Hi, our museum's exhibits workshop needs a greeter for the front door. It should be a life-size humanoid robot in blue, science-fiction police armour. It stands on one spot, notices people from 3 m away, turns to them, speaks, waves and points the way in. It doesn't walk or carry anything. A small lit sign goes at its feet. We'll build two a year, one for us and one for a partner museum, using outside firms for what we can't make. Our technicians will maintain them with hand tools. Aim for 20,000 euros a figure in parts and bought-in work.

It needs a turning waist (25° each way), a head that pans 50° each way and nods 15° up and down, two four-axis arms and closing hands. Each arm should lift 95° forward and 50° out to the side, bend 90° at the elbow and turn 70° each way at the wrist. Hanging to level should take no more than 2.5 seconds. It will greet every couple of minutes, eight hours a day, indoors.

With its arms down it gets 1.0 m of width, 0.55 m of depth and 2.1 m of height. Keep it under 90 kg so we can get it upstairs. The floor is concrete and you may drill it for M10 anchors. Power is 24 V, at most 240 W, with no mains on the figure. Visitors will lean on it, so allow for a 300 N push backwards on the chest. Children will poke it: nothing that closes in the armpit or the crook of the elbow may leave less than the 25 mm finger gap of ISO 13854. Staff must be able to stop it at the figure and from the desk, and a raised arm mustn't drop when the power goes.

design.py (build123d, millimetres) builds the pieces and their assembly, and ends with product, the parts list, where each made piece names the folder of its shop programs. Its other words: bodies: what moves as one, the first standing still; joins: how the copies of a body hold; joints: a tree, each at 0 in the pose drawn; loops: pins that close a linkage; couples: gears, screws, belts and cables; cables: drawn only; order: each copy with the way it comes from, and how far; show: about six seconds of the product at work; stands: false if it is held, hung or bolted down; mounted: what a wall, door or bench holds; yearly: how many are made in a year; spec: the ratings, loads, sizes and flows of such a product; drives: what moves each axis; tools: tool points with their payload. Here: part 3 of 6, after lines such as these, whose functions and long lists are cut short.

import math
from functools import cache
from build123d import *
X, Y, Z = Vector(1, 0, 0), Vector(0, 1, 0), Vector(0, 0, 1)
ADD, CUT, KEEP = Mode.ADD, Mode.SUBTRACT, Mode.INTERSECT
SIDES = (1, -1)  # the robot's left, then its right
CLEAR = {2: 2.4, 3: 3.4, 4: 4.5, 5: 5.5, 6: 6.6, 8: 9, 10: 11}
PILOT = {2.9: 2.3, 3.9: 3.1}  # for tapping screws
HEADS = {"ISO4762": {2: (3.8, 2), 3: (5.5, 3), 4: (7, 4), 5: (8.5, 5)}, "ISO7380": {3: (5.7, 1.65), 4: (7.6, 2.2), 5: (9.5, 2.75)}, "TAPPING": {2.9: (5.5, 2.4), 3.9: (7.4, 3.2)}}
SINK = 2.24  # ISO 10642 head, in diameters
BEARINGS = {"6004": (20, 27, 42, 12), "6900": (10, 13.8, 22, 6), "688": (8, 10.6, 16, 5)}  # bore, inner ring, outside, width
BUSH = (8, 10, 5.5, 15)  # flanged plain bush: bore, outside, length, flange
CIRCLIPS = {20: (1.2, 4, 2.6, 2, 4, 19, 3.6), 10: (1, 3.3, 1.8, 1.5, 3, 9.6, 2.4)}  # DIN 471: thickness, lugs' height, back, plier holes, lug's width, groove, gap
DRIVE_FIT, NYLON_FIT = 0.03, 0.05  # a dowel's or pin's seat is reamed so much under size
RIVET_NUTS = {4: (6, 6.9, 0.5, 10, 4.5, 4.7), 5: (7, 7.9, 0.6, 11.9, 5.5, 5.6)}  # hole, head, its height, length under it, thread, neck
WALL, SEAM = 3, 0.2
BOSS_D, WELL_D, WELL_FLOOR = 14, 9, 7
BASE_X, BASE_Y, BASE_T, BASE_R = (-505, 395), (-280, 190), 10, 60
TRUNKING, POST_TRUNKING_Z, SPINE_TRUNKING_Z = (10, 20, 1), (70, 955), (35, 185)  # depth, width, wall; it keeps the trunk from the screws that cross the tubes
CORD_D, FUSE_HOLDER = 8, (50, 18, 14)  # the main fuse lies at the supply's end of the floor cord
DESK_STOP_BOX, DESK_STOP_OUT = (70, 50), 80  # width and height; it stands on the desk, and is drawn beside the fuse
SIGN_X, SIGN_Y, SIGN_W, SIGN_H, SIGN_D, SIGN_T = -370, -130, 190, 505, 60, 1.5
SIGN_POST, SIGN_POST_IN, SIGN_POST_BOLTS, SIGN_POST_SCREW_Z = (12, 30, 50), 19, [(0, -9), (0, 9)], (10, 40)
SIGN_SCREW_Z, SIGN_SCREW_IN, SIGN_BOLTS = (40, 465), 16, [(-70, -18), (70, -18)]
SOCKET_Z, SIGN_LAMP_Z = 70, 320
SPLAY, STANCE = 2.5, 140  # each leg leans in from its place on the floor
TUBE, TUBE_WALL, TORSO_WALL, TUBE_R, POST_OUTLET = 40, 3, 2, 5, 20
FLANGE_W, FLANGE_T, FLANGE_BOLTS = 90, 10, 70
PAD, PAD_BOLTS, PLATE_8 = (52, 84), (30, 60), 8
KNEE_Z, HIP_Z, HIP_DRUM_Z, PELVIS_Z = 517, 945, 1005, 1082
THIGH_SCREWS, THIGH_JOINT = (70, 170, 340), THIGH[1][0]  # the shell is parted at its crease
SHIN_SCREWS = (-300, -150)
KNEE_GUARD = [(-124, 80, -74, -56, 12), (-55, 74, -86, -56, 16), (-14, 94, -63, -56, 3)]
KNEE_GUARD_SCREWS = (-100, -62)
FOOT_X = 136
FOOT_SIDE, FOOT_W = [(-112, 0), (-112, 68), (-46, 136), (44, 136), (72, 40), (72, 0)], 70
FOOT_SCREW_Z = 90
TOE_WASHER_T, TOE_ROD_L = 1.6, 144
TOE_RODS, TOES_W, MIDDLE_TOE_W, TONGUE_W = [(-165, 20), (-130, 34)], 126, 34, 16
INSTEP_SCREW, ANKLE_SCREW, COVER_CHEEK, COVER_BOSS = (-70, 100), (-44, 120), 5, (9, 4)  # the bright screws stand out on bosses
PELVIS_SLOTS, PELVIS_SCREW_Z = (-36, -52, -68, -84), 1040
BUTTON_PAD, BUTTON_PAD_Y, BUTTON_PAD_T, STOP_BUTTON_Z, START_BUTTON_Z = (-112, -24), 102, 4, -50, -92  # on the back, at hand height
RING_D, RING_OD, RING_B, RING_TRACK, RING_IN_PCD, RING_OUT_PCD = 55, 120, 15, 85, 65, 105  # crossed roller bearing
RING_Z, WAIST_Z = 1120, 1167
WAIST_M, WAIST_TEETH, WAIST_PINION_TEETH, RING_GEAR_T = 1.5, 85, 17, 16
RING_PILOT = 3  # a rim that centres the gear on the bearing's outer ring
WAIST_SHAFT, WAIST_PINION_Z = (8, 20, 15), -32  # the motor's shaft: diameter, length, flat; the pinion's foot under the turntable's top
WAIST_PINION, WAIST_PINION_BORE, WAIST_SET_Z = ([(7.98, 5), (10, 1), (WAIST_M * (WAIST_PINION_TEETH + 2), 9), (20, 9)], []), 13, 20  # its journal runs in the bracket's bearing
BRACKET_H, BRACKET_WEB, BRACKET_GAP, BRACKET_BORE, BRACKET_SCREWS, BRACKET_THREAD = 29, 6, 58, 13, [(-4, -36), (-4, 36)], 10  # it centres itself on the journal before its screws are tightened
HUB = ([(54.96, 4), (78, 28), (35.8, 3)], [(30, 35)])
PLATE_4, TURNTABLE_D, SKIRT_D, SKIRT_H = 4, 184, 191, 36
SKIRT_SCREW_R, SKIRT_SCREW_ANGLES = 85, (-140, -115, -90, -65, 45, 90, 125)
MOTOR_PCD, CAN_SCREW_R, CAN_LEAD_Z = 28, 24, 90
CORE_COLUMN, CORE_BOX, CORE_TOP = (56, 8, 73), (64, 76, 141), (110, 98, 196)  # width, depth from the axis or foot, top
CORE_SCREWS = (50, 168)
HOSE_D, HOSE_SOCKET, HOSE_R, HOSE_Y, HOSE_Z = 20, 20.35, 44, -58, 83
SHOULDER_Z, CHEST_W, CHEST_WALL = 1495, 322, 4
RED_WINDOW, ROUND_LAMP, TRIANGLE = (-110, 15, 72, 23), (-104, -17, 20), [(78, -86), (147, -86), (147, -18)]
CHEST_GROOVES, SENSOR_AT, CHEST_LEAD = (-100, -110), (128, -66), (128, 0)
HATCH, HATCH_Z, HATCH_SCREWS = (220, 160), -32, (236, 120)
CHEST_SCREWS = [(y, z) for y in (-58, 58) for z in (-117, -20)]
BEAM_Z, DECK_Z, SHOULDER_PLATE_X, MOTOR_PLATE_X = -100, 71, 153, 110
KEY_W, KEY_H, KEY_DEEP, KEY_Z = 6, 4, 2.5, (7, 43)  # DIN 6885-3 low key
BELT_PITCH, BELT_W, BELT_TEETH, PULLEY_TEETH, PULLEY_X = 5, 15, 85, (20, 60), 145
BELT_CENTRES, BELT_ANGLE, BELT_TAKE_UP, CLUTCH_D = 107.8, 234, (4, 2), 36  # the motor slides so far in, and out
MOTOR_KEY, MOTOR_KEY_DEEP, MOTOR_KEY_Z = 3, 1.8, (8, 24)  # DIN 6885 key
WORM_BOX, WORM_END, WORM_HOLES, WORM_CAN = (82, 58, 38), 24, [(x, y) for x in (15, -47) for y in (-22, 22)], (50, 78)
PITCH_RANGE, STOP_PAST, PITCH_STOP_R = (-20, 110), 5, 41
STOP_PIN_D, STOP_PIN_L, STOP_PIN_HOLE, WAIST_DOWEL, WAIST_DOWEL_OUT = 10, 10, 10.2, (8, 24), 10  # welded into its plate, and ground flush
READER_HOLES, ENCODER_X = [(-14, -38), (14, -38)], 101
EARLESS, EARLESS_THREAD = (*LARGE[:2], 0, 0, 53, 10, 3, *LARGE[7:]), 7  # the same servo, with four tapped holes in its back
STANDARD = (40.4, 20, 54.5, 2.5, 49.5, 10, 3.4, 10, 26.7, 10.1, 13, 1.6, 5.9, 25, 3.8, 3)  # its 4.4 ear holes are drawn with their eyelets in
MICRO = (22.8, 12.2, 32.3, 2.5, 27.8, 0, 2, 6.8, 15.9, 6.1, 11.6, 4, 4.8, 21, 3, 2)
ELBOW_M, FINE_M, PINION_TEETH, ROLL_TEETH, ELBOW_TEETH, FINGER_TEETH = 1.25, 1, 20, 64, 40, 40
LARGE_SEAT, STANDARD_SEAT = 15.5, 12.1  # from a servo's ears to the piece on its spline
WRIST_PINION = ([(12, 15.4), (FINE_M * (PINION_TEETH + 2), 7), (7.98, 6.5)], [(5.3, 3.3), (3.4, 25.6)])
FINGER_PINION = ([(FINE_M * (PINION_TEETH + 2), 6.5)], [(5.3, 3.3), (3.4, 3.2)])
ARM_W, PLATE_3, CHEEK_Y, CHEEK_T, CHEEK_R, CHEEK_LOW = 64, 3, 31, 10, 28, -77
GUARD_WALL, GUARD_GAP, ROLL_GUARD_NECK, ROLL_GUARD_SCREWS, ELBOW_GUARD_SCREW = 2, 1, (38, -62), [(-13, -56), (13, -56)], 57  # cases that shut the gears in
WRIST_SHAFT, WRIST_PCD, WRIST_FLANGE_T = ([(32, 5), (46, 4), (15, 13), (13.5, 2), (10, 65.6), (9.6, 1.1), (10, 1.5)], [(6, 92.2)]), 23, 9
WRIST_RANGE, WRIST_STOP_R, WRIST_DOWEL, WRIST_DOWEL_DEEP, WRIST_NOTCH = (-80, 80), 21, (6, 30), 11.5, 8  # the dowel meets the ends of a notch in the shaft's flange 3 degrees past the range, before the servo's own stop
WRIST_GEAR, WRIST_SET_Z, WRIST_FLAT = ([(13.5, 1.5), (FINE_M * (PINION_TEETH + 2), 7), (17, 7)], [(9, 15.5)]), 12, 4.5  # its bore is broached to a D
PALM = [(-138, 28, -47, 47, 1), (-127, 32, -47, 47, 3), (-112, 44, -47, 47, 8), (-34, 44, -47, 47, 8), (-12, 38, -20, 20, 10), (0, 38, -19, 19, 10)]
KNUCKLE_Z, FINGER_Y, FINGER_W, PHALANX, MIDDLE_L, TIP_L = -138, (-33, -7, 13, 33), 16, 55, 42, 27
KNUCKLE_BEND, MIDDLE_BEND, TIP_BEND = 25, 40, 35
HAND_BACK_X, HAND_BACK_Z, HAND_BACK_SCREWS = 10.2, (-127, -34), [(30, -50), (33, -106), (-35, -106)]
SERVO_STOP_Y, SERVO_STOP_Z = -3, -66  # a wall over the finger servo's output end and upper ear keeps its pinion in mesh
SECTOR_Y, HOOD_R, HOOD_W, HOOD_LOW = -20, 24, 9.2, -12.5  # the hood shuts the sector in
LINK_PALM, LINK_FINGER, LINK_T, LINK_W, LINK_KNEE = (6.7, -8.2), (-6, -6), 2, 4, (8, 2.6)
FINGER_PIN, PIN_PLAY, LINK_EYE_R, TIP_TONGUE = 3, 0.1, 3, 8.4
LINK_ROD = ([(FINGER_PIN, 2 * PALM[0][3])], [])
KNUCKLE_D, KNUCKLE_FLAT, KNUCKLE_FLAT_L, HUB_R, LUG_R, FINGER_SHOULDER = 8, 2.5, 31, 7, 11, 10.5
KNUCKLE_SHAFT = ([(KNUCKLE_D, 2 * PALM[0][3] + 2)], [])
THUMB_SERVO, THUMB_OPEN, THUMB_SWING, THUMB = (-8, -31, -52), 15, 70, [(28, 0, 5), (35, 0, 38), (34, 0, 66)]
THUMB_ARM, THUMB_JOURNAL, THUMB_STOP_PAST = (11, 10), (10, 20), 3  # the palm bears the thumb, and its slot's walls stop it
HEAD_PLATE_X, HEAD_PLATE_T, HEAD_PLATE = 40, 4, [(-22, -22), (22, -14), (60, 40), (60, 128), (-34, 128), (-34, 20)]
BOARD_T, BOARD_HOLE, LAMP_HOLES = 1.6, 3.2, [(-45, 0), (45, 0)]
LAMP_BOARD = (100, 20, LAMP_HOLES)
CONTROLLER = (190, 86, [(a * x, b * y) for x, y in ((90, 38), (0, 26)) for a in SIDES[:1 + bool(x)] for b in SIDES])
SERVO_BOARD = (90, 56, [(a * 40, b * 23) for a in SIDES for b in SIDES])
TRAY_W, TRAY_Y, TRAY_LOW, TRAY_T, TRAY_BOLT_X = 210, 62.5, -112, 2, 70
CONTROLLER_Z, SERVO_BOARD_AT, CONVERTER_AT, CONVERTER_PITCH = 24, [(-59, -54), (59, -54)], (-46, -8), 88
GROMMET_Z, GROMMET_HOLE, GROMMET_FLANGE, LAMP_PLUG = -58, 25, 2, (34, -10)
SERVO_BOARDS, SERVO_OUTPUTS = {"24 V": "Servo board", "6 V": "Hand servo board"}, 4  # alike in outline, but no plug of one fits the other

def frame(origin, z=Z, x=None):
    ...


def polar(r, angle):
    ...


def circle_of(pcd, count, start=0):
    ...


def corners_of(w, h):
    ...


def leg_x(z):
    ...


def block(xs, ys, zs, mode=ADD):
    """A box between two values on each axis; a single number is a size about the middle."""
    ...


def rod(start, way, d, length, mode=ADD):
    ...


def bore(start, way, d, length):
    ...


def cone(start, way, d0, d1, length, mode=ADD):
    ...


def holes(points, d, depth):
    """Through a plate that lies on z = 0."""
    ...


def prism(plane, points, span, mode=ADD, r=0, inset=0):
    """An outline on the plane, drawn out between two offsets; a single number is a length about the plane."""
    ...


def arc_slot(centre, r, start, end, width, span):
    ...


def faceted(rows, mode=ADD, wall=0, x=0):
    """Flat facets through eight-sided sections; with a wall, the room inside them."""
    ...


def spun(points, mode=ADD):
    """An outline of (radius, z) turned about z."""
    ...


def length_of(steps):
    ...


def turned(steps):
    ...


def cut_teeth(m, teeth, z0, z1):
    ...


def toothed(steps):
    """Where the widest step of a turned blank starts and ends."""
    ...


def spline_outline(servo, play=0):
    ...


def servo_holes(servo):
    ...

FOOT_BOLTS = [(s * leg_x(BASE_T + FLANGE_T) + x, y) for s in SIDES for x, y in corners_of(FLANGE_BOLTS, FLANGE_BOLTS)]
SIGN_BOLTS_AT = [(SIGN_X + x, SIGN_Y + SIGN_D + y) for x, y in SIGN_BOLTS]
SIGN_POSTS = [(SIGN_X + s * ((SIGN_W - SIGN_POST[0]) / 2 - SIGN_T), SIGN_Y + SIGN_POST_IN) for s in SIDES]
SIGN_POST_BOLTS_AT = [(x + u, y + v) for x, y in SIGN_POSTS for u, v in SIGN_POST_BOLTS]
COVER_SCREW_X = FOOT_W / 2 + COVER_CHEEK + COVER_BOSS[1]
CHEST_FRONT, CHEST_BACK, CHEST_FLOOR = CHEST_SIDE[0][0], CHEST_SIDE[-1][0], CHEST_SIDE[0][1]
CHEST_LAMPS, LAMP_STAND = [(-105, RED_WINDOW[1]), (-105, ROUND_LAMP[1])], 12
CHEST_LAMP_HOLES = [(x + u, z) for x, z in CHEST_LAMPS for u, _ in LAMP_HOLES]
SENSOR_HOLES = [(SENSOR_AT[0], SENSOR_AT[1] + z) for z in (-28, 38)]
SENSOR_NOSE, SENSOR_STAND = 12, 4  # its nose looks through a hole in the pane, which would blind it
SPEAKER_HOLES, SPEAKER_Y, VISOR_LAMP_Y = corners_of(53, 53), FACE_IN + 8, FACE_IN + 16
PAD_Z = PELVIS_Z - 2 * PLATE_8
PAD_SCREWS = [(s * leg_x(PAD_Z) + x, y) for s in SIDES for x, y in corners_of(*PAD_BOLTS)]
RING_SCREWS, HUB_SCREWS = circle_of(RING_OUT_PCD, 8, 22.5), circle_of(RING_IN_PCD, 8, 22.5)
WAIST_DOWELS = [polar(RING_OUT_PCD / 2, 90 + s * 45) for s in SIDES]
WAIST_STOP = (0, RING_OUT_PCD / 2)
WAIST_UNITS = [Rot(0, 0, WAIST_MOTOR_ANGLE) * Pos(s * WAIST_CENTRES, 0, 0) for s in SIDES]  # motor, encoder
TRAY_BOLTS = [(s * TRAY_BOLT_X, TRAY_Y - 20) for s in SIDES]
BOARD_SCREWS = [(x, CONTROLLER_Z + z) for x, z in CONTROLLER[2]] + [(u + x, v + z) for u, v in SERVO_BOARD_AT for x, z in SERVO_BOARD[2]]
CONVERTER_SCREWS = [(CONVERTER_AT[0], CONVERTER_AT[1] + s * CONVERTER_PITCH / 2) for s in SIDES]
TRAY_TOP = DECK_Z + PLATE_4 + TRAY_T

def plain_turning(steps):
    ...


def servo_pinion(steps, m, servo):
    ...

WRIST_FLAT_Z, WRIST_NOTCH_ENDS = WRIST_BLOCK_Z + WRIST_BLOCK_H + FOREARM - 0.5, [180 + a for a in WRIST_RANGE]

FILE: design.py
@cache
def make_wrist_shaft():
    with BuildPart() as shaft:
        turned(WRIST_SHAFT)
        holes(circle_of(WRIST_PCD, 4, 45), CLEAR[3], WRIST_FLANGE_T)
        arc_slot((0, 0), WRIST_STOP_R, *WRIST_NOTCH_ENDS, WRIST_NOTCH, (0, WRIST_FLANGE_T))
        block((WRIST_FLAT, 6), 10, (WRIST_FLAT_Z, length_of(WRIST_SHAFT)), CUT)
    return shaft.part


def d_hole(d, flat):
    """A broached hole for a shaft with a flat on +x."""
    with BuildSketch() as hole:
        Circle(d / 2 + 0.02)
        with Locations((flat + 0.02, 0)):
            Rectangle(d, d, align=(Align.MIN, Align.CENTER), mode=CUT)
    return hole.sketch


WRIST_D = (BEARINGS["6900"][0], WRIST_FLAT)


@cache
def make_wrist_gear():
    with BuildPart() as gear:
        turned(WRIST_GEAR)
        extrude(d_hole(*WRIST_D), length_of(WRIST_GEAR), mode=CUT)
        cut_teeth(FINE_M, PINION_TEETH, *toothed(WRIST_GEAR))
        bore((0, 0, WRIST_SET_Z), X, 3, 10)
    return gear.part


@cache
def make_wrist_pinion():
    return servo_pinion(WRIST_PINION, FINE_M, STANDARD)


@cache
def make_finger_pinion():
    return servo_pinion(FINGER_PINION, FINE_M, STANDARD)


# ---------------------------------------------------------------- hands
FINGER_PINION_Y = 3  # from the sector's middle to the pinion's foot
FINGER_SERVO = frame((0, SECTOR_Y + FINGER_PINION_Y + STANDARD_SEAT, KNUCKLE_Z + FINE_M * (FINGER_TEETH + PINION_TEETH) / 2), -Y, -Z)
THUMB_SERVO_AT = frame(THUMB_SERVO, -Z, -Y)
THUMB_Z = 11.3  # on its servo
PROXIMAL_AT = Pos(0, 0, KNUCKLE_Z) * Rot(0, KNUCKLE_BEND, 0)
DISTAL_AT = PROXIMAL_AT * Pos(0, 0, -PHALANX) * Rot(0, MIDDLE_BEND, 0)
LINK_FROM, LINK_TO = Vector(LINK_PALM[0], 0, KNUCKLE_Z + LINK_PALM[1]), (DISTAL_AT * Pos(LINK_FINGER[0], 0, LINK_FINGER[1])).position
LINK_L = (LINK_TO - LINK_FROM).length
PALM_HALF, KNUCKLE_WALL = PALM[0][3], PALM[0][3] - FINGER_Y[-1] - FINGER_W / 2 - 0.4  # the end walls are reamed after sintering, for the bushes and the link rod
PIN_SEAT, PIN_EYE, KNUCKLE_BORE = FINGER_PIN - NYLON_FIT, FINGER_PIN + PIN_PLAY, KNUCKLE_D + 0.05


def servo_pocket(place, servo):
    """Room for a servo that slides in sideways from the back of the hand"""
    length, width, ears, ear_t, top, bottom, end, collar, collar_h = *servo[:4], *servo[7:12]
    for size, z0, z1, middle in ((length, -bottom, top, end - length / 2), (ears, 0, ear_t, end - length / 2), (collar, top, top + collar_h, 0)):
        a, b = (place * Pos(middle - size / 2 - 0.2, 0, z0 - 0.2)).position, (place * Pos(middle + size / 2 + 0.2, 0, z1 + 0.2)).position
        block((a.X - width / 2 - 0.2, 30), (a.Y, b.Y), (a.Z, b.Z), CUT)


def hand_piece(piece, hand):
    (thumb_x, thumb_y, _), thumb_z = THUMB_SERVO, THUMB_SERVO[2] - THUMB_Z
    (arm_w, arm_t), (journal_d, journal_l) = THUMB_ARM, THUMB_JOURNAL
    slot_z, journal_z = (thumb_z - arm_t - 0.5, thumb_z + 0.5), (thumb_z - arm_t - journal_l - 0.5, thumb_z - arm_t)
    thumb_open, thumb_shut = (THUMB_SERVO_AT * Rot(0, 0, a) * Pos(0, 0, THUMB_Z) for a in (THUMB_OPEN - THUMB_STOP_PAST, THUMB_OPEN + THUMB_SWING + THUMB_STOP_PAST))
    hood_y, room_y = ((SECTOR_Y - w / 2, SECTOR_Y + w / 2) for w in (HOOD_W, PLATE_4 + 1))
    room_r, room_low = HOOD_R - GUARD_WALL, KNUCKLE_Z + HOOD_LOW + 2.3
    with BuildPart() as part:
        faceted(PALM)
        with BuildPart():
            rod((0, hood_y[0], KNUCKLE_Z), Y, 2 * HOOD_R, HOOD_W)
            block(60, 100, (KNUCKLE_Z + HOOD_LOW, 0), KEEP)
        if piece == "palm":
            rod((0, -PALM_HALF, KNUCKLE_Z), Y, PALM[0][1], 2 * PALM_HALF)
            block((HAND_BACK_X, 30), 100, HAND_BACK_Z, CUT)
            block((HAND_BACK_X, 30), hood_y, (KNUCKLE_Z - 20, HAND_BACK_Z[0]), CUT)
            servo_pocket(FINGER_SERVO, STANDARD)
            servo_pocket(THUMB_SERVO_AT, MICRO)
            block((-12.5, 30), (SECTOR_Y - 6, SECTOR_Y + 6), (-120.5, -96), CUT)  # the pinion's room
            block((0, 30), room_y, (room_low, KNUCKLE_Z + room_r), CUT)  # the sector's way in
            block((-18, 30), (-15, 21), (SERVO_STOP_Z, -30), CUT)  # the leads' room
            block((-18, 30), (SERVO_STOP_Y, 21), (-78, SERVO_STOP_Z), CUT)  # their way down to the finger servo
            bore((0, 0, 0), -Z, 9, 36)
            with Locations(thumb_shut):
                block((0, 40), (-60, arm_w / 2), (-0.5, arm_t + 0.5), CUT)
            bore((thumb_x, thumb_y, slot_z[0]), Z, 17, arm_t + 1)
            block((thumb_x, 30), (-50, thumb_y + 8.5), slot_z, CUT)
            bore((thumb_x, thumb_y, journal_z[0]), Z, journal_d + 0.5, journal_l + 1)
            block((thumb_x, 30), (thumb_y - journal_d / 2 - 0.25, thumb_y + journal_d / 2 + 0.25), journal_z, CUT)
            for y in FINGER_Y:
                slot_y = (y - FINGER_W / 2 - 0.4, y + FINGER_W / 2 + 0.4)
                block(40, slot_y, (KNUCKLE_Z - 20, KNUCKLE_Z + HUB_R + 0.5), CUT)
                with BuildPart(mode=CUT):  # room for the finger's lug, whose end wall stops the open finger
                    rod((0, slot_y[0], KNUCKLE_Z), Y, 2 * LUG_R + 0.8, FINGER_W + 0.8)
                    block((-0.25, 20), 100, 400, KEEP)
            for at, inner, seat in (((0, KNUCKLE_Z), KNUCKLE_D + 0.8, BUSH[1]), ((LINK_FROM.X, LINK_FROM.Z), FINGER_PIN + 0.4, PIN_SEAT)):
                bore((at[0], KNUCKLE_WALL - PALM_HALF, at[1]), Y, inner, 2 * (PALM_HALF - KNUCKLE_WALL))
                for s in SIDES:
                    bore((at[0], s * PALM_HALF, at[1]), -Y * s, seat, KNUCKLE_WALL)
            for x, y in circle_of(WRIST_PCD, 4, 45):
                bore((x, y, 0), -Z, PILOT[2.9], 11)
            for y, z in HAND_BACK_SCREWS:
                bore((HAND_BACK_X, y, z), -X, PILOT[2.9], 10)
        else:
            with BuildPart(mode=KEEP):
                block((HAND_BACK_X, 30), 100, (HAND_BACK_Z[0] + SEAM, HAND_BACK_Z[1] - SEAM))
                block((HAND_BACK_X, 30), (hood_y[0] + SEAM, hood_y[1] - SEAM), (KNUCKLE_Z - 20, HAND_BACK_Z[1] - SEAM))
            block((0, 12.5), (SECTOR_Y - 6, SECTOR_Y + 6), (-120.5, -96), CUT)
            block((0, 19), (-6, 21), (-76, -38), CUT)
            block((thumb_x + MICRO[1] / 2 + 0.2, 12), (thumb_y - 4, thumb_y + 14), (-49, -38))  # holds the thumb's servo
            block((thumb_x + 3, 12), (thumb_y - journal_d / 2, thumb_y + journal_d / 2), (journal_z[0] + 0.3, journal_z[1] - 0.8))  # closes the thumb's bearing
            bore((thumb_x, thumb_y, journal_z[0]), Z, journal_d + 0.5, journal_l)
            with BuildPart():  # stops the open thumb
                block((thumb_x, 14), (-PALM_HALF, 6 - PALM_HALF), (slot_z[0] + 0.3, slot_z[1] - 0.3))
                with Locations(thumb_open):
                    block((0, 40), (-arm_w / 2, 20), 40, CUT)
            for y in FINGER_Y[1:]:
                block((21, 23), (y - 11, y - 9), (-100, -62), CUT)
            for y, z in HAND_BACK_SCREWS:
                bore((0, y, z), X, CLEAR[3], 30)
                bore((HAND_BACK_X + 3, y, z), X, 6.5, 30)
        with BuildPart(mode=CUT):  # the sector's room
            rod((0, room_y[0], KNUCKLE_Z), Y, 2 * room_r, PLATE_4 + 1)
            block(60, 100, (room_low, 0), KEEP)
        if hand < 0:
            mirror(about=Plane.YZ, mode=Mode.REPLACE)
    return part.part


@cache
def make_left_palm():
    return hand_piece("palm", 1)


@cache
def make_right_palm():
    return hand_piece("palm", -1)


@cache
def make_left_hand_back():
    return hand_piece("back", 1)


@cache
def make_right_hand_back():
    return hand_piece("back", -1)


def finger_section(place, low, high, size=FINGER_W, mode=ADD):
    with BuildSketch(Plane(place).offset(low)) as section:
        RectangleRounded(size, size, 4)
    extrude(section.sketch, high - low, mode=mode)

@cache
def make_finger_root():
    r, heel = FINGER_W / 2, 0.2 - PHALANX - FINGER_SHOULDER
    with BuildPart() as finger:
        prism(Plane.XZ, [(-HUB_R, 0), (-r, -12), (-r, -PHALANX), (0, -PHALANX), (0, heel), (r, heel), (r, -20), (4, -10), (4, 0)], FINGER_W)
        finger_section(Pos(), -2 * PHALANX, 0, mode=KEEP)
        rod((0, -r, 0), Y, 2 * HUB_R, FINGER_W)
        prism(Plane.XZ, [(0, 0), (0, LUG_R), polar(LUG_R, 70), polar(HUB_R, 40)], FINGER_W)  # the lug and the fork's heels stop the open finger
        rod((0, -r, -PHALANX), Y, FINGER_W, FINGER_W)
        block(20, TIP_TONGUE + 0.6, (-PHALANX - 12, -PHALANX + 11), CUT)
        prism(Plane.XZ, [(9, -5), (1.5, -7.2), (-4, -28), (-9, -34), (-9, -46), (9, -46), (6, -40), (6.5, -30), (9, -26)], LINK_T + 0.8, CUT)  # the link's way
        bore((0, -r, 0), Y, KNUCKLE_BORE, FINGER_W)
        bore((-r, 0, 0), X, FINGER_PIN, FINGER_W)
        bore((0, -r, -PHALANX), Y, PIN_SEAT, FINGER_W)
    return finger.part


@cache
def make_finger_tip():
    r, tip = FINGER_W / 2, Pos(0, 0, -MIDDLE_L) * Rot(0, TIP_BEND, 0)
    with BuildPart() as finger:
        finger_section(Pos(), 5 - MIDDLE_L, -FINGER_SHOULDER)
        prism(Plane.XZ, [(-9, -15), (-9, -FINGER_SHOULDER), (-4, -FINGER_SHOULDER)], FINGER_W, CUT)
        rod((0, -TIP_TONGUE / 2, 0), Y, FINGER_W, TIP_TONGUE)
        prism(Plane.XZ, [(-r, 0), (-r, -9), (-6, -13), (r, -13), (r, 0)], TIP_TONGUE)
        rod((LINK_FINGER[0], -TIP_TONGUE / 2, LINK_FINGER[1]), Y, 6.8, TIP_TONGUE)
        rod((0, 1 - r, -MIDDLE_L), Y, FINGER_W - 0.6, FINGER_W - 2)
        rod(tip.position, -Plane(tip).z_dir, FINGER_W - 2.4, TIP_L)
        with Locations(tip * Pos(0, 0, -TIP_L)):
            Sphere(r - 1.2)
        prism(Plane.XZ, [(-12, 9), (9, 9), (9, 3), (4, -3), (0, -10), (-12, -14)], LINK_T + 0.8, CUT)
        bore((0, -r, 0), Y, PIN_EYE, FINGER_W)
        bore((LINK_FINGER[0], -r, LINK_FINGER[1]), Y, PIN_SEAT, FINGER_W)
    return finger.part


@cache
def make_finger_link():
    with BuildPart() as link:
        with BuildSketch():
            for end in ((0, 0), (LINK_L, 0)):
                SlotCenterPoint((Vector(end) + Vector(LINK_KNEE)) / 2, LINK_KNEE, LINK_W)
                with Locations(end):
                    Circle(LINK_EYE_R)
        extrude(amount=LINK_T)
        holes([(0, 0), (LINK_L, 0)], PIN_EYE, LINK_T)
    return link.part


SECTOR_SPAN, SECTOR_TURN = 58.5, KNUCKLE_BEND - 40  # the sector points at its pinion when the fingers are half closed


def sector_hole():
    return Rot(0, 0, KNUCKLE_BEND - SECTOR_TURN) * d_hole(KNUCKLE_D, KNUCKLE_FLAT)


@cache
def finger_sector_blank():
    tip_r = FINE_M * (FINGER_TEETH / 2 + 1)
    with BuildPart() as blank:
        with BuildSketch():
            Circle(tip_r)
            Polygon((0, 0), *[polar(2 * tip_r, a) for a in (-SECTOR_SPAN, 0, SECTOR_SPAN)], align=None, mode=KEEP)
            Circle(HUB_R)
        extrude(amount=PLATE_4)
        extrude(sector_hole(), PLATE_4, mode=CUT)
    return blank.part


@cache
def make_finger_sector():
    with BuildPart() as sector:
        add(finger_sector_blank())
        cut_teeth(FINE_M, FINGER_TEETH, 0, PLATE_4)
    return sector.part


KNUCKLE_PINS = [length_of(KNUCKLE_SHAFT) / 2 + y for y in FINGER_Y]


@cache
def make_knuckle_shaft():  # a flat for the sector, and a cross pin for each finger
    with BuildPart() as shaft:
        turned(KNUCKLE_SHAFT)
        block((KNUCKLE_FLAT, KNUCKLE_D), KNUCKLE_D, (0, KNUCKLE_FLAT_L), CUT)
        for z in KNUCKLE_PINS:
            bore((0, -KNUCKLE_D / 2, z), Y, FINGER_PIN, KNUCKLE_D)
    return shaft.part


@cache
def make_link_rod():
    return plain_turning(LINK_ROD)


@cache
def make_thumb():
    joints, (arm_w, arm_t) = [Vector(p) for p in THUMB], THUMB_ARM
    with BuildPart() as thumb:
        rod((0, 0, 0), Z, 16, arm_t)
        rod((0, 0, arm_t), Z, *THUMB_JOURNAL)
        block((0, joints[0].X), arm_w, (0, arm_t))
        for a, b, d in zip(joints, joints[1:], (15.4, 14)):
            rod(a, b - a, d, (b - a).length)
        for p, r in zip(joints, (8.5, 8.3, 7.2)):
            with Locations(p):
                Sphere(r)
        bore((0, 0, 0), Z, 7.2, 3.5)
        block((0, 14.2), 4.2, (0, 3.5), CUT)  # the servo's horn
        bore((0, 0, 0), Z, CLEAR[2], arm_t)
        bore((0, 0, arm_t), Z, 4.4, THUMB_JOURNAL[1])
    return thumb.part


# ---------------------------------------------------------------- boards
def bare_board(size):
    with BuildPart() as board:
        block(size[0], size[1], (0, BOARD_T))
        holes(size[2], BOARD_HOLE, BOARD_T)
    return board.part


@cache
def make_controller_board():
    return bare_board(CONTROLLER)


@cache
def make_servo_board():
    return bare_board(SERVO_BOARD)


@cache
def make_hand_servo_board():
    return bare_board(SERVO_BOARD)


@cache
def make_lamp_board():
    return bare_board(LAMP_BOARD)


# ---------------------------------------------------------------- bought parts
@cache
def make_screw(kind, d, length):
    with BuildPart() as screw:
        if kind == "ISO4026":
            spun([(0, 0), (d / 2, 0), (d / 2, d / 8 - length), (d * 3 / 8, -length), (0, -length)])
        elif kind == "ISO10642":
            spun([(0, 0), (SINK * d / 2, 0), (d / 2, (1 - SINK) * d / 2), (d / 2, -length), (0, -length)])
        else:
            across, high = HEADS[kind][d]
            crown = {"ISO4762": (0.9, 0.45), "ISO7380": (0.3, 0.24), "TAPPING": (0.55, 0.33)}[kind]
            point = (0.8 * d, 0.1 * d) if kind == "TAPPING" else (d / 8, d * 3 / 8)
            spun([(0, high), (crown[1] * across, high), (across / 2, crown[0] * high), (across / 2, 0), (d / 2, 0), (d / 2, point[0] - length), (point[1], -length), (0, -length)])
        top = HEADS[kind][d][1] if kind in HEADS else 0
        prism(Plane.XY, circle_of(0.62 * d, 6), (top - 0.4 * d, top), CUT)
    return screw.part


@cache
def make_sleeve(inside, outside, length, below=False):
    with BuildPart() as sleeve:
        rod((0, 0, 0), -Z if below else Z, outside, length)
        holes([(0, 0)], inside, length)
    return sleeve.part


@cache
def make_pin(d, length):
    with BuildPart() as pin:
        rod((0, 0, 0), Z, d, length)
        chamfer(pin.edges().filter_by(GeomType.CIRCLE), d / 10)
    return pin.part


@cache
def make_toe_rod():
    with BuildPart() as stud:
        rod((0, 0, 0), -Z, 8, TOE_ROD_L)
    return stud.part


@cache
def make_dome_nut():
    with BuildPart() as nut:
        prism(Plane.XY, circle_of(15, 6), (0, 6.4))
        rod((0, 0, 0), Z, 12.3, 9.8)
        with Locations((0, 0, 9.8)):
            Sphere(6.15, arc_size1=0, align=(Align.CENTER, Align.CENTER, Align.MIN))
        bore((0, 0, 0), Z, 8, 9.6)
    return nut.part


def make_inner_ring(size):
    d, ring, _, width = BEARINGS[size]
    return plain_turning(([(ring, width)], [(d, width)]))


def make_outer_ring(size):
    _, ring, outside, width = BEARINGS[size]
    return plain_turning(([(outside, width)], [(ring + 0.6, width)]))


@cache
def make_circlip(size):
    t, lug, back, hole, wide, groove, gap = CIRCLIPS[size]
    inner, across = groove / 2, gap / 2 + wide / 2  # it sits on the groove's floor; from the middle to a plier hole
    with BuildPart() as ring:
        with BuildSketch() as flat:
            with Locations((0, 0.2 * back)):
                Circle(inner + 0.8 * back)  # off centre: the ring thins towards its lugs
            with Locations((-across, -0.6 * inner), (across, -0.6 * inner)):
                Rectangle(wide, inner + lug, align=(Align.CENTER, Align.MAX))
            Circle(inner + lug, mode=KEEP)
            Circle(inner, mode=CUT)
            Rectangle(gap, inner + 2 * lug, align=(Align.CENTER, Align.MAX), mode=CUT)
            fillet(flat.vertices(), 0.15 * back)
            down = math.sqrt((inner + lug - hole) ** 2 - across**2)
            with Locations((-across, -down), (across, -down)):
                Circle(hole / 2, mode=CUT)  # for the pliers
        extrude(amount=t)
    return ring.part


@cache
def make_spring_pin(d, length):
    with BuildPart() as pin:
        rod((0, 0, 0), Z, d, length)
        chamfer(pin.edges().filter_by(GeomType.CIRCLE), d / 5, d / 10)
        holes([(0, 0)], 0.6 * d, length)
        block((0, d), 0.12 * d, (0, length), CUT)
    return pin.part


@cache
def make_bush(d, outside, length, rim):
    with BuildPart() as bush:
        tight = outside / 2 + 0.02  # sold over size, to be pressed into an H7 seat
        spun([(d / 2 + 0.02, 1), (rim / 2, 1), (rim / 2, 0), (tight, 0), (tight, 1 - length), (d / 2 + 0.02, 1 - length)])
    return bush.part


@cache
def make_rivet_nut(m):
    hole, head, high, length, thread_l, neck = RIVET_NUTS[m]
    with BuildPart() as nut:  # the collar that setting folds behind the wall is left off
        spun([(neck / 2, high), (head / 2, high), (head / 2, 0), (hole / 2, 0), (hole / 2, -length), (m / 2, -length), (m / 2, thread_l - length), (neck / 2, thread_l - length)])
    return nut.part


@cache
def make_grommet(hole, t, lip):
    """The panel's outer face lies on z = 0, and the panel reaches down to -t."""
    with BuildPart() as grommet:
        with Locations((0, 0, GROMMET_FLANGE / 2), (0, 0, -t - GROMMET_FLANGE / 2)):
            Cylinder(hole / 2 + lip, GROMMET_FLANGE)
        fillet(grommet.edges(), 0.4 * GROMMET_FLANGE)
        rod((0, 0, 0), -Z, hole, t)
        holes([(0, 0)], hole - 2 * lip, t + GROMMET_FLANGE)
        fillet(grommet.edges().filter_by(GeomType.CIRCLE).filter_by(lambda e: abs(e.radius - hole / 2 + lip) < 0.01), 0.2 * GROMMET_FLANGE)
    return grommet.part


@cache
def make_head_spacer():
    with BuildPart() as spacer:
        prism(Plane.XY, circle_of(8, 6), (0, 2 * HEAD_PLATE_X))
        bore((0, 0, 0), Z, 4, 10)
        bore((0, 0, 2 * HEAD_PLATE_X), -Z, 4, 10)
    return spacer.part


@cache
def make_key(span, width, height):
    with BuildPart() as key:
        with BuildSketch():
            SlotOverall(span[1] - span[0], width)
        extrude(amount=height)
    return key.part


@cache
def make_roller_ring(outer):
    r, v, mid = RING_TRACK / 2, 4.2, RING_B / 2
    with BuildPart() as ring:
        if outer:
            spun([(r + 0.25, 0), (RING_OD / 2, 0), (RING_OD / 2, RING_B), (r + 0.25, RING_B), (r + 0.25, mid + v), (r + 0.25 + v, mid), (r + 0.25, mid - v)])
            holes(RING_SCREWS, CLEAR[5], RING_B)
        else:  # the crossed rollers are drawn as one ridge
            spun([(RING_D / 2, 0), (r - 0.25, 0), (r - 0.25, mid - v), (r, mid - v), (r + v, mid), (r, mid + v), (r - 0.25, mid + v), (r - 0.25, RING_B), (RING_D / 2, RING_B)])
            holes(HUB_SCREWS, 5, RING_B)
    return ring.part


@cache
def make_round_unit(lengths):
    """A 36 mm gear motor or encoder, with its face on z = 0."""
    with BuildPart() as unit:
        rod((0, 0, 0), -Z, 36, lengths[0])
        rod((0, 0, 0), -Z, 35, sum(lengths))
        rod((0, 0, 0), Z, 20, 2.5)
        bore((0, 0, 2.5), -Z, 8.1, 12.5)
        for x, y in circle_of(MOTOR_PCD, 4, 45):
            bore((x, y, 0), -Z, 3, 7)
    return unit.part


@cache
def make_d_shaft(d, out, flat):
    with BuildPart() as shaft:
        rod((0, 0, -10), Z, d, out + 10)
        block((d / 2 - 1, d), d, (out - flat, out), CUT)
    return shaft.part


@cache
def make_worm_shaft():
    with BuildPart() as shaft:
        rod((0, 0, -10), Z, 10, 42)
        with BuildSketch(Plane.YZ.offset(5 - MOTOR_KEY_DEEP)):
            with Locations((0, sum(MOTOR_KEY_Z) / 2)):
                SlotOverall(MOTOR_KEY_Z[1] - MOTOR_KEY_Z[0], MOTOR_KEY, rotation=90)
        extrude(amount=MOTOR_KEY, mode=CUT)
    return shaft.part


@cache
def make_worm_motor():
    length, width, height = WORM_BOX
    with BuildPart() as motor:
        block((WORM_END - length, WORM_END), width, (-height, 0))
        fillet(motor.edges().filter_by(Axis.Z), 4)
        rod((WORM_END - length, 0, -height / 2), -X, *WORM_CAN)
        rod((0, 0, 0), Z, 18, 2)
        bore((0, 0, 2), -Z, 10.1, 12)
        for x, y in WORM_HOLES:
            bore((x, y, 0), -Z, 5, 10)
    return motor.part


def belt_tooth(grow):
    """Along the belt, and outward from its pitch line."""
    return [(-1.5 - grow, -0.57), (-0.7 - grow, -2.4 - grow), (0.7 + grow, -2.4 - grow), (1.5 + grow, -0.57)]


@cache
def make_pulley(teeth, d, hub_d, hub_l):
    r = teeth * BELT_PITCH / (2 * math.pi)
    with BuildPart() as pulley:
        rim = [polar(r + h, math.degrees((k * BELT_PITCH + u) / r)) for k in range(teeth) for u, h in belt_tooth(0.15)]
        prism(Plane.XY, rim, (hub_l + 1.5, hub_l + 18.5))
        for z in (hub_l, hub_l + 18.5):  # only the small pulley has flanges, so the belt slides onto the large one
            rod((0, 0, z), Z, 2 * r + (4 if teeth == PULLEY_TEETH[0] else -5.2), 1.5)
        rod((0, 0, 0), Z, hub_d, hub_l)
        holes([(0, 0)], d, 40)
        if teeth == PULLEY_TEETH[0]:  # the clutch's thrust ring and setting nut
            rod((0, 0, hub_l + 20), Z, hub_d, 3)
            prism(Plane.XY, circle_of(31, 6), (hub_l + 23, hub_l + 28))
            holes([(0, 0)], d, 40)
            block((0, d / 2 + MOTOR_KEY - MOTOR_KEY_DEEP + 0.2), MOTOR_KEY, 80, CUT)
            bore((0, 0, hub_l / 2), X, 4, hub_d)
        else:
            block((0, d / 2 + KEY_H - KEY_DEEP + 0.2), KEY_W, 80, CUT)
            bore((PITCH_STOP_R, 0, hub_l + 20), -Z, 5, 10)
            holes(circle_of(62, 6, 30), 16, 40)
    return pulley.part


@cache
def make_belt():
    small, large = (n * BELT_PITCH / (2 * math.pi) for n in PULLEY_TEETH)
    lean = math.asin((large - small) / BELT_CENTRES)
    wrap, run = large * (math.pi / 2 + lean), BELT_CENTRES * math.cos(lean)

    def point(s, h):  # s along the pitch line from the far side of the large pulley, h outward
        side, s = math.copysign(1, s), abs(s)
        turn = min(s, wrap) / large + max(s - wrap - run, 0) / small
        along = min(max(s - wrap, 0), run) / run
        r = large + (small - large) * along + h
        return along * BELT_CENTRES - r * math.cos(turn), side * r * math.sin(turn)

    half = BELT_TEETH * BELT_PITCH / 2
    teeth = [point((k * BELT_PITCH + u + half) % (2 * half) - half, h) for k in range(BELT_TEETH) for u, h in belt_tooth(0)]
    with BuildPart() as belt:
        with BuildSketch():
            with BuildLine():
                ThreePointArc(point(-wrap, 1.2), point(0, 1.2), point(wrap, 1.2))
                ThreePointArc(point(wrap + run, 1.2), point(half, 1.2), point(-wrap - run, 1.2))
                for s in SIDES:
                    Line(point(s * wrap, 1.2), point(s * (wrap + run), 1.2))
            make_face()
            Polygon(*teeth[::-1], align=None, mode=CUT)
        extrude(amount=BELT_W / 2, both=True)
    return belt.part


@cache
def make_encoder_ring():
    with BuildPart() as ring:
        rod((0, 0, 0), Z, 41, PULLEY_X - 30 - ENCODER_X)
        holes([(0, 0)], 20, 20)
        block((0, 10 + KEY_H - KEY_DEEP + 0.2), KEY_W, 40, CUT)
    return ring.part


@cache
def make_encoder_reader():
    with BuildPart() as reader:
        block(35, (-46, -20.8), (0, 10))
        with BuildSketch():  # slots, to set the air gap
            with Locations(*READER_HOLES):
                SlotCenterToCenter(1.5, CLEAR[3], rotation=90)
        extrude(amount=10, mode=CUT)
    return reader.part


@cache
def make_servo_case(servo):
    length, width, ears, ear_t, _, _, hole, top, bottom, end, collar, collar_h, spline = servo[:13]
    with BuildPart() as case:
        with BuildSketch(Plane.XY.offset(-bottom)):
            with Locations((end - length / 2, 0)):
                RectangleRounded(length, width, width / 20)
        extrude(amount=top + bottom)
        if ears:
            with BuildSketch():
                with Locations((end - length / 2, 0)):
                    RectangleRounded(ears, width, width / 10)
            extrude(amount=ear_t)
            holes(servo_holes(servo), hole, ear_t)
        else:
            for x, y in servo_holes(servo):
                bore((x, y, -bottom), Z, hole, EARLESS_THREAD)
        rod((0, 0, top), Z, collar, collar_h)
        bore((0, 0, top + collar_h), -Z, spline + 0.2, 3)
    return case.part


@cache
def make_servo_output(servo):
    base, (spline, _, height, screw) = servo[7] + servo[11], servo[12:]
    with BuildPart() as output:
        rod((0, 0, base - 3), Z, spline, 3.4)
        if servo is MICRO:  # with its one-armed horn
            rod((0, 0, base + 0.4), Z, 7, THUMB_Z + 3.1 - base)
            block((0, 14), 4, (THUMB_Z + 2, THUMB_Z + 3.5))
            bore((0, 0, THUMB_Z + 3.5), -Z, screw, 5)
        else:
            prism(Plane.XY, spline_outline(servo), (base, base + height))
            bore((0, 0, base + height), -Z, screw, height + 1.5)
    return output.part


@cache
def make_hose():  # an empty conduit, for the look; it carries no air or liquid
    with BuildPart() as hose:
        with BuildLine(Plane.XZ) as way:
            Line((11.5, HOSE_R), (0, HOSE_R))
            ThreePointArc((0, HOSE_R), (-HOSE_R, 0), (0, -HOSE_R))
            Line((0, -HOSE_R), (33.5, -HOSE_R))
        with BuildSketch(Plane.YZ.offset(11.5)):
            with Locations((0, HOSE_R)):
                Circle(HOSE_D / 2)
                Circle(HOSE_D / 2 - 2, mode=CUT)
        sweep(path=way.wire())
    return hose.part


@cache
def make_loudspeaker():
    with BuildPart() as speaker:
        prism(Plane.XY, [(-33, -33), (33, -33), (33, 33), (-33, 33)], (0, 1.5), r=7)
        spun([(0, 0), (30, 0), (30, 5), (18, 20), (22.5, 20), (22.5, 34), (0, 34)])
        cone((0, 0, 0), Z, 54, 16, 12, CUT)
        holes(SPEAKER_HOLES, 3.6, 1.5)
    return speaker.part


@cache
def make_presence_sensor():
    with BuildPart() as sensor:
        block(20, (-33, 43), (0, BOARD_T))
        block(SENSOR_NOSE, SENSOR_NOSE, (BOARD_T, 9))
        holes([(0, z - SENSOR_AT[1]) for _, z in SENSOR_HOLES], 3.2, BOARD_T)
    return sensor.part


@cache
def make_converter():
    with BuildPart() as converter:
        block(74, 74, (0, 32))
        with BuildSketch(Plane.XY.offset(32)):
            with GridLocations(8, 0, 8, 1):
                Rectangle(4, 74)
        extrude(amount=-8, mode=CUT)
        block(20, CONVERTER_PITCH + 12, (0, 2.5))
        holes(corners_of(0, CONVERTER_PITCH), CLEAR[4], 2.5)
    return converter.part


@cache
def make_supply_socket():
    """The panel's inside lies on z = 0, and the plug comes from -z."""
    with BuildPart() as socket:
        spun([(8.5, -13), (10, -13), (10, 0), (12, 0), (12, 2.5), (10, 2.5), (10, 8.5), (5, 8.5), (5, 13), (0, 13), (0, -2), (8.5, -2)])
    return socket.part


@cache
def make_supply_plug():
    with BuildPart() as plug:
        spun([(0, -2.2), (8.4, -2.2), (8.4, -13), (10, -13), (10, -6), (11.5, -6), (11.5, -18), (9.5, -20), (9.5, -38), (6, -46), (0, -46)])
    return plug.part


@cache
def make_fuse_holder():
    length, width, height = FUSE_HOLDER
    with BuildPart() as holder:
        block((0, length), width, (0, height))
        block((length / 4, 3 * length / 4), (0, 1.5 * width), (0, height))  # the cap over the fuse
        fillet(holder.edges().filter_by(Axis.Z), 2)
    return holder.part


@cache
def make_desk_stop_button():  # box and mushroom are drawn as one
    width, height = DESK_STOP_BOX
    with BuildPart() as button:
        block(width, width, (0, height))
        fillet(button.edges().filter_by(Axis.Z), 4)
        block(width - 6, width - 6, (0, height - 3), CUT)
        spun([(0, height - 1), (11, height - 1), (11, height + 11), (20, height + 17), (20, height + 23), (14, height + 28), (0, height + 30)])
    return button.part


@cache
def make_trunking(span):
    """Its adhesive back lies on x = 0."""
    depth, width, wall = TRUNKING
    with BuildPart() as trunking:  # base and lid are drawn as one
        block((-depth, 0), width, (0, span[1] - span[0]))
        block((wall - depth, -wall), width - 2 * wall, (0, span[1] - span[0]), CUT)
    return trunking.part


@cache
def make_panel_nut(d, across, height):
    with BuildPart() as nut:
        prism(Plane.XY, circle_of(across / math.cos(math.pi / 6), 6), (0, height))
        holes([(0, 0)], d, height)
    return nut.part


@cache
def make_stop_button():
    with BuildPart() as button:
        spun([(0, -39), (14, -37), (20, -32), (20, -26), (11, -20), (11, -11), (14.75, -11), (14.75, 0), (11, 0), (11, 16), (0, 16)])
    return button.part


@cache
def make_start_button():
    with BuildPart() as button:
        spun([(0, -2.5), (5.5, -2.5), (5.5, -1.8), (8.5, -1.8), (9, 0), (8, 0), (8, 20), (0, 20)])
    return button.part


@cache
def make_stop_contacts():
    with BuildPart() as contacts:
        block(38, 28, (12, 44))
        bore((0, 0, 12), Z, 22, 4)
    return contacts.part


# ---------------------------------------------------------------- where each copy stands
COPIES = {}  # piece: [(body, side, place)]
SCREWS = {}  # piece: (kind, thread, length)


def sided(body, side):
    return body if body in ("base", "torso") else f"{'left' if side > 0 else 'right'} {body}"


def mirrored(place, flip, t=0):
    """The place on the robot's right, for a piece that is symmetric across its own x, y or z (then t thick)."""
    plane = Plane(place)
    origin, x, z = (Vector(-v.X, v.Y, v.Z) for v in (plane.origin + plane.z_dir * t, plane.x_dir, plane.z_dir))
    return frame(origin, -z if flip == "z" else z, -x if flip == "x" else x)


def stand(body, name, *places):
    COPIES.setdefault(name, []).extend((body, 0, place) for place in places)


def pair(body, name, *places, flip="y", t=0):
    for s in SIDES:
        COPIES.setdefault(name, []).extend((sided(body, s), s, place if s > 0 else mirrored(place, flip, t)) for place in places)


def own(piece, side):
    return sided(piece, side).capitalize()


def handed(body, piece, place):
    """A left and a right piece, which mirror each other across their own x."""
    for s in SIDES:
        COPIES[own(piece, s)] = [(sided(body, s), s, place if s > 0 else mirrored(place, "x"))]


def screws(put, body, name, size, *places):
    SCREWS[name] = size
    put(body, name, *places)


def on(place, points, z=0, way=Z):
    return [place * frame((x, y, z), way) for x, y in points]


def bearing(put, name, inner_body, outer_body, *places):
    put(inner_body, name + " inner ring", *places)
    put(outer_body, name + " outer ring", *places)


def meshed(gear, teeth, pinion_teeth, m, angle, z=0):
    """The pinion that runs in the gear, at that angle from the gear's first tooth."""
    return gear * Rot(0, 0, angle) * Pos(m * (teeth + pinion_teeth) / 2, 0, z) * Rot(0, 0, 180 + (180 + angle * teeth) / pinion_teeth)


def places(name):
    return [place for _, _, place in COPIES[name]]


ORIGIN, UPSIDE_DOWN = Pos(), Rot(180, 0, 0)
SHELL_SCREW, TAPPING_13, TAPPING_SMALL = ("ISO4762", 4, 55), ("TAPPING", 3.9, 13), ("TAPPING", 2.9, 9.5)
BUTTON_M3, BUTTON_M4 = ("ISO7380", 3, 10), ("ISO7380", 4, 10)


def clamped(put, body, name, centres):
    screws(put, body, name + " screw", SHELL_SCREW, *(c * frame((0, TUBE / 2 + WELL_FLOOR, 0), Y) for c in centres))
    put(body, name + " insert", *(c * frame((0, -TUBE / 2, 0), Y) for c in centres))


# Base and sign
SIGN_FRONT, SIGN_REAR = frame((SIGN_X, SIGN_Y, BASE_T), Y, -X), frame((SIGN_X, SIGN_Y + SIGN_D, BASE_T), -Y, X)
SIGN_LAMP, SOCKET = SIGN_REAR * Pos(0, SIGN_LAMP_Z, 0) * Rot(0, 0, 90), SIGN_REAR * Pos(0, SOCKET_Z, SIGN_T)
stand("base", "Base plate", ORIGIN)
stand("base", "Trunk duct", ORIGIN)
stand("base", "Sign face", SIGN_FRONT)
stand("base", "Sign back", SIGN_REAR)
stand("base", "Sign diffuser", SIGN_FRONT * Pos(0, SIGN_LAMP_Z, SIGN_T))
screws(stand, "base", "Sign bolt", ("ISO7380", 5, 10), *on(ORIGIN, SIGN_BOLTS_AT, BASE_T + SIGN_T))
screws(stand, "base", "Sign screw", ("TAPPING", 3.9, 9.5), *(SIGN_FRONT * frame((s * SIGN_W / 2, v, SIGN_D - SIGN_SCREW_IN), X * s) for s in SIDES for v in SIGN_SCREW_Z))
stand("base", "Sign post", *on(ORIGIN, SIGN_POSTS, BASE_T))
screws(stand, "base", "Sign post bolt", ("ISO4762", 5, 60), *on(ORIGIN, SIGN_POST_BOLTS_AT, BASE_T + SIGN_POST[2]))
screws(stand, "base", "Sign post screw", BUTTON_M4, *(SIGN_FRONT * frame((s * SIGN_W / 2, v, SIGN_POST_IN), X * s) for s in SIDES for v in SIGN_POST_SCREW_Z))
stand("base", "Sign standoff", *on(SIGN_LAMP, LAMP_HOLES))
stand("base", "Lamp board", SIGN_LAMP * Pos(0, 0, 10))
screws(stand, "base", "Sign lamp screw", ("ISO7380", 3, 8), *on(SIGN_LAMP, LAMP_HOLES, 10 + BOARD_T))
stand("base", "Supply socket", SOCKET)
stand("base", "Socket nut", SOCKET * Pos(0, 0, -SIGN_T - 2))
stand("base", "Supply plug", SOCKET)
MAIN_FUSE = frame((BASE_X[0] - 180, 240, 0), Z, -X)
stand("base", "Main fuse holder", MAIN_FUSE)
stand("base", "Desk stop button", MAIN_FUSE * Pos(FUSE_HOLDER[0], DESK_STOP_OUT, 0))

# Legs and pelvis
LEG, FOOT, PELVIS_AT = Pos(leg_x(KNEE_Z), 0, KNEE_Z) * Rot(0, -SPLAY, 0), Pos(FOOT_X, 0, BASE_T), Pos(0, 0, PELVIS_Z)
HIP_DRUM = LEG * frame((0, 0, HIP_DRUM_Z - KNEE_Z), X, Z)
COLLARS = [LEG, LEG * Pos(0, 0, HIP_Z - KNEE_Z)]
pair("base", "Foot flange", Pos(leg_x(BASE_T + FLANGE_T), 0, BASE_T))
pair("base", "Leg post", LEG)
pair("base", "Hip pad", Pos(leg_x(PAD_Z), 0, PAD_Z))
screws(stand, "base", "Foot bolt", ("ISO10642", 10, 20), *on(ORIGIN, FOOT_BOLTS, way=-Z))
stand("base", "Pelvis bridge", Pos(0, 0, PELVIS_Z - PLATE_8))
screws(stand, "base", "Bridge screw", ("ISO10642", 6, 16), *on(PELVIS_AT, PAD_SCREWS))
for name in ("Foot", "Heel", "Instep", "Ankle cover"):
    pair("base", name, FOOT, flip="x")
clamped(pair, "base", "Foot", [FOOT * Pos(0, 0, FOOT_SCREW_Z)])
pair("base", "Foot cover insert", *(FOOT * frame((s * FOOT_W / 2, *p), X * s) for s in SIDES for p in (INSTEP_SCREW, ANKLE_SCREW)))
screws(pair, "base", "Foot cover screw", ("ISO4762", 4, 16), *(FOOT * frame((s * COVER_SCREW_X, *p), X * s) for s in SIDES for p in (INSTEP_SCREW, ANKLE_SCREW)))
pair("base", "Toe", *(FOOT * Pos(s * (TOES_W + MIDDLE_TOE_W) / 4, 0, 0) for s in SIDES), flip="x")
pair("base", "Toe block", *(FOOT * Pos(s * (TOES_W + TONGUE_W) / 4, 0, 0) for s in SIDES), flip="x")
pair("base", "Toe rod", *(FOOT * frame((TOE_ROD_L / 2, *p), X) for p in TOE_RODS))
for name, x in (("Toe washer", TOES_W / 2), ("Toe nut", TOES_W / 2 + TOE_WASHER_T)):
    pair("base", name, *(FOOT * frame((s * x, *p), X * s) for s in SIDES for p in TOE_RODS))
for name in ("Thigh front", "Thigh back", "Lower thigh front", "Lower thigh back", "Shin front", "Shin back", "Knee guard"):
    pair("base", name, LEG, flip="x")
clamped(pair, "base", "Lower thigh", [LEG * Pos(0, 0, THIGH_SCREWS[0])])
clamped(pair, "base", "Thigh", [LEG * Pos(0, 0, z) for z in THIGH_SCREWS[1:]])
clamped(pair, "base", "Shin", [LEG * Pos(0, 0, z) for z in SHIN_SCREWS])
screws(pair, "base", "Knee guard screw", TAPPING_13, *(LEG * frame((0, KNEE_GUARD[0][3] + WALL, z), Y) for z in KNEE_GUARD_SCREWS))
pair("base", "Joint collar", *COLLARS, flip="x")
pair("base", "Collar insert", *(c * frame((0, -TUBE / 2, 0), Y) for c in COLLARS))
screws(pair, "base", "Collar screw", ("ISO4762", 4, 50), *(c * frame((0, TUBE / 2, 0), Y) for c in COLLARS))
stand("base", "Pelvis front", PELVIS_AT)
stand("base", "Pelvis back", PELVIS_AT)
STOP_BUTTON, START_BUTTON = (PELVIS_AT * frame((0, BUTTON_PAD_Y, z), -Y, X) for z in (STOP_BUTTON_Z, START_BUTTON_Z))
stand("base", "Stop button", STOP_BUTTON)
stand("base", "Stop button nut", STOP_BUTTON * Pos(0, 0, BUTTON_PAD_T))
stand("base", "Stop button contacts", STOP_BUTTON)
stand("base", "Start button", START_BUTTON)
stand("base", "Start button nut", START_BUTTON * Pos(0, 0, BUTTON_PAD_T))
clamped(stand, "base", "Pelvis", [Pos(s * leg_x(PELVIS_SCREW_Z), 0, PELVIS_SCREW_Z) for s in SIDES])
pair("base", "Hip drum", HIP_DRUM)
pair("base", "Post rivet nut", HIP_DRUM * Pos(0, 0, TUBE / 2))
screws(pair, "base", "Hip drum screw", ("ISO7380", 5, 20), HIP_DRUM * Pos(0, 0, TUBE / 2 + WELL_FLOOR))
RIGHT_LEG = mirrored(LEG, "x")
stand("base", "Post trunking", RIGHT_LEG * Pos(TUBE / 2 - TUBE_WALL, 0, POST_TRUNKING_Z[0] - KNEE_Z))
stand("base", "Post grommet", mirrored(HIP_DRUM * frame((0, 0, -TUBE / 2), -Z), "y"))

# Waist
WAIST, RING_GEAR_AT = Pos(0, 0, WAIST_Z), Pos(0, 0, RING_Z + RING_B)
stand("base", "Bearing riser", PELVIS_AT)
bearing(stand, "Waist bearing", "torso", "base", Pos(0, 0, RING_Z))
stand("base", "Ring gear", RING_GEAR_AT * Pos(0, 0, -RING_PILOT))
screws(stand, "base", "Ring screw", ("ISO4762", 5, 80), *on(RING_GEAR_AT, RING_SCREWS, RING_GEAR_T))
stand("base", "Waist stop dowel", *on(RING_GEAR_AT, WAIST_DOWELS, RING_GEAR_T + WAIST_DOWEL_OUT - WAIST_DOWEL[1]))
stand("torso", "Waist hub", RING_GEAR_AT * Pos(0, 0, -HUB[0][0][1]))
stand("torso", "Turntable", WAIST * Pos(0, 0, -PLATE_4))
screws(stand, "torso", "Hub screw", ("ISO4762", 5, 45), *on(WAIST, HUB_SCREWS))
stand("torso", "Stop pin", *on(WAIST, [WAIST_STOP], way=-Z))
stand("torso", "Waist skirt", WAIST)
screws(stand, "torso", "Skirt screw", TAPPING_13, *on(WAIST, [polar(SKIRT_SCREW_R, a) for a in SKIRT_SCREW_ANGLES]))
for unit, name, body, turn in zip(WAIST_UNITS, ("Waist motor", "Waist encoder"), ("waist pinion", "encoder pinion"), (0, 180)):
    stand("torso", name, WAIST * unit * UPSIDE_DOWN)
    stand(body, name + " shaft", WAIST * unit * UPSIDE_DOWN)
    stand(body, "Waist pinion", WAIST * unit * Pos(0, 0, WAIST_PINION_Z))
    screws(stand, body, "Pinion set screw", ("ISO4026", 4, 6), WAIST * unit * frame((9, 0, WAIST_SET_Z + WAIST_PINION_Z), X))
    screws(stand, "torso", "Waist unit screw", BUTTON_M3, *on(WAIST * unit, circle_of(MOTOR_PCD, 4, 45), -PLATE_4, -Z))
    stand("torso", "Motor can", WAIST * unit * Rot(0, 0, turn))
    screws(stand, "torso", "Can screw", TAPPING_13, *on(WAIST * unit, corners_of(0, 2 * CAN_SCREW_R), -PLATE_4, -Z))
stand("torso", "Pinion bracket", WAIST * WAIST_UNITS[0] * Pos(0, 0, -PLATE_4 - BRACKET_H))
bearing(stand, "Waist pinion bearing", "waist pinion", "torso", WAIST * WAIST_UNITS[0] * Pos(0, 0, WAIST_PINION_Z))
screws(stand, "torso", "Bracket screw", ("ISO7380", 4, 12), *on(WAIST * WAIST_UNITS[0], BRACKET_SCREWS))
for name in ("Spine", "Waist core front", "Waist core back"):
    stand("torso", name, WAIST)
stand("torso", "Spine trunking", WAIST * Pos(TUBE / 2 - TORSO_WALL, 0, SPINE_TRUNKING_Z[0]))
clamped(stand, "torso", "Core", [WAIST * Pos(0, 0, z) for z in CORE_SCREWS])
stand("torso", "Waist hose", WAIST * Pos(-CORE_BOX[0] / 2, HOSE_Y, HOSE_Z))

# Chest
CHEST = Pos(0, 0, SHOULDER_Z)

CHEST_FACE, CHEST_INNER = CHEST * frame((0, CHEST_FRONT + PLATE_3, 0), -Y, X), CHEST * frame((0, CHEST_FRONT + CHEST_WALL + LAMP_STAND + BOARD_T, 0), -Y, X)
HATCH_AT, TRAY, TRAY_REAR = CHEST * frame((0, CHEST_BACK, HATCH_Z), Y, -X), CHEST * frame((0, TRAY_Y, 0), -Y, X), CHEST * frame((0, TRAY_Y - TRAY_T, 0), Y, -X)
stand("torso", "Shoulder beam", CHEST * Pos(0, 0, BEAM_Z))
stand("torso", "Neck deck", CHEST * Pos(0, 0, DECK_Z))
stand("torso", "Chest front", CHEST)
stand("torso", "Chest back", CHEST)
screws(stand, "torso", "Chest screw", ("ISO10642", 4, 8), *(CHEST * frame((s * CHEST_W / 2, *p), X * s) for s in SIDES for p in CHEST_SCREWS))
stand("torso", "Red window", CHEST_FACE * Pos(*RED_WINDOW[:2]))
stand("torso", "Round lamp window", CHEST_FACE * Pos(*ROUND_LAMP[:2]))
stand("torso", "Sensor window", CHEST_FACE * Pos(*SENSOR_AT))
stand("torso", "Lamp board", *(CHEST_INNER * Pos(*p) for p in CHEST_LAMPS))
SENSOR = CHEST_INNER * Pos(0, 0, LAMP_STAND - SENSOR_STAND)
stand("torso", "Presence sensor", SENSOR * Pos(*SENSOR_AT))
screws(stand, "torso", "Sensor screw", ("TAPPING", 2.9, 6.5), *on(SENSOR, SENSOR_HOLES, way=-Z))
screws(stand, "torso", "Chest board screw", TAPPING_SMALL, *on(CHEST_INNER, CHEST_LAMP_HOLES, way=-Z))
stand("torso", "Chest hatch", HATCH_AT)
stand("torso", "Hatch insert", *on(HATCH_AT, corners_of(*HATCH_SCREWS)))
screws(stand, "torso", "Hatch screw", ("ISO7380", 4, 8), *on(HATCH_AT, corners_of(*HATCH_SCREWS), SIGN_T))
stand("torso", "Electronics tray", TRAY)
stand("torso", "Tray grommet", TRAY * Pos(0, GROMMET_Z, TRAY_T))
screws(stand, "torso", "Tray screw", ("ISO7380", 4, 6), *on(CHEST, TRAY_BOLTS, TRAY_TOP))
stand("torso", "Tray spacer", *on(TRAY, [(s * TRAY_BOLT_X, BEAM_Z) for s in SIDES], TRAY_T))
stand("torso", "Beam rivet nut", *on(TRAY, [(s * TRAY_BOLT_X, BEAM_Z) for s in SIDES], TRAY_Y - TUBE / 2, -Z))
stand("torso", "Beam grommet", CHEST * Pos(0, 0, BEAM_Z + TUBE / 2))
screws(stand, "torso", "Tray bolt", ("ISO4762", 4, 55), *on(TRAY, [(s * TRAY_BOLT_X, BEAM_Z) for s in SIDES], way=-Z))
stand("torso", "Board standoff", *on(TRAY_REAR, BOARD_SCREWS))
stand("torso", "Controller board", TRAY_REAR * Pos(0, CONTROLLER_Z, 10))
for name, at in zip(SERVO_BOARDS.values(), SERVO_BOARD_AT):
    stand("torso", name, TRAY_REAR * Pos(*at, 10))
screws(stand, "torso", "Board screw", ("ISO7380", 3, 8), *on(TRAY_REAR, BOARD_SCREWS, 10 + BOARD_T))
stand("torso", "Converter 6 V", TRAY * Pos(*CONVERTER_AT, TRAY_T))
screws(stand, "torso", "Converter screw", ("TAPPING", 3.9, 9.5), *on(TRAY, CONVERTER_SCREWS, TRAY_T + 2.5))


# Shoulder pitch
def along_shoulder(x):
    return CHEST * frame((x, 0, 0), X, Z)


SHOULDER_PLATE_AT, MOTOR_PLATE_AT = (CHEST * frame((x, 0, 0), X, Y) for x in (SHOULDER_PLATE_X, MOTOR_PLATE_X))
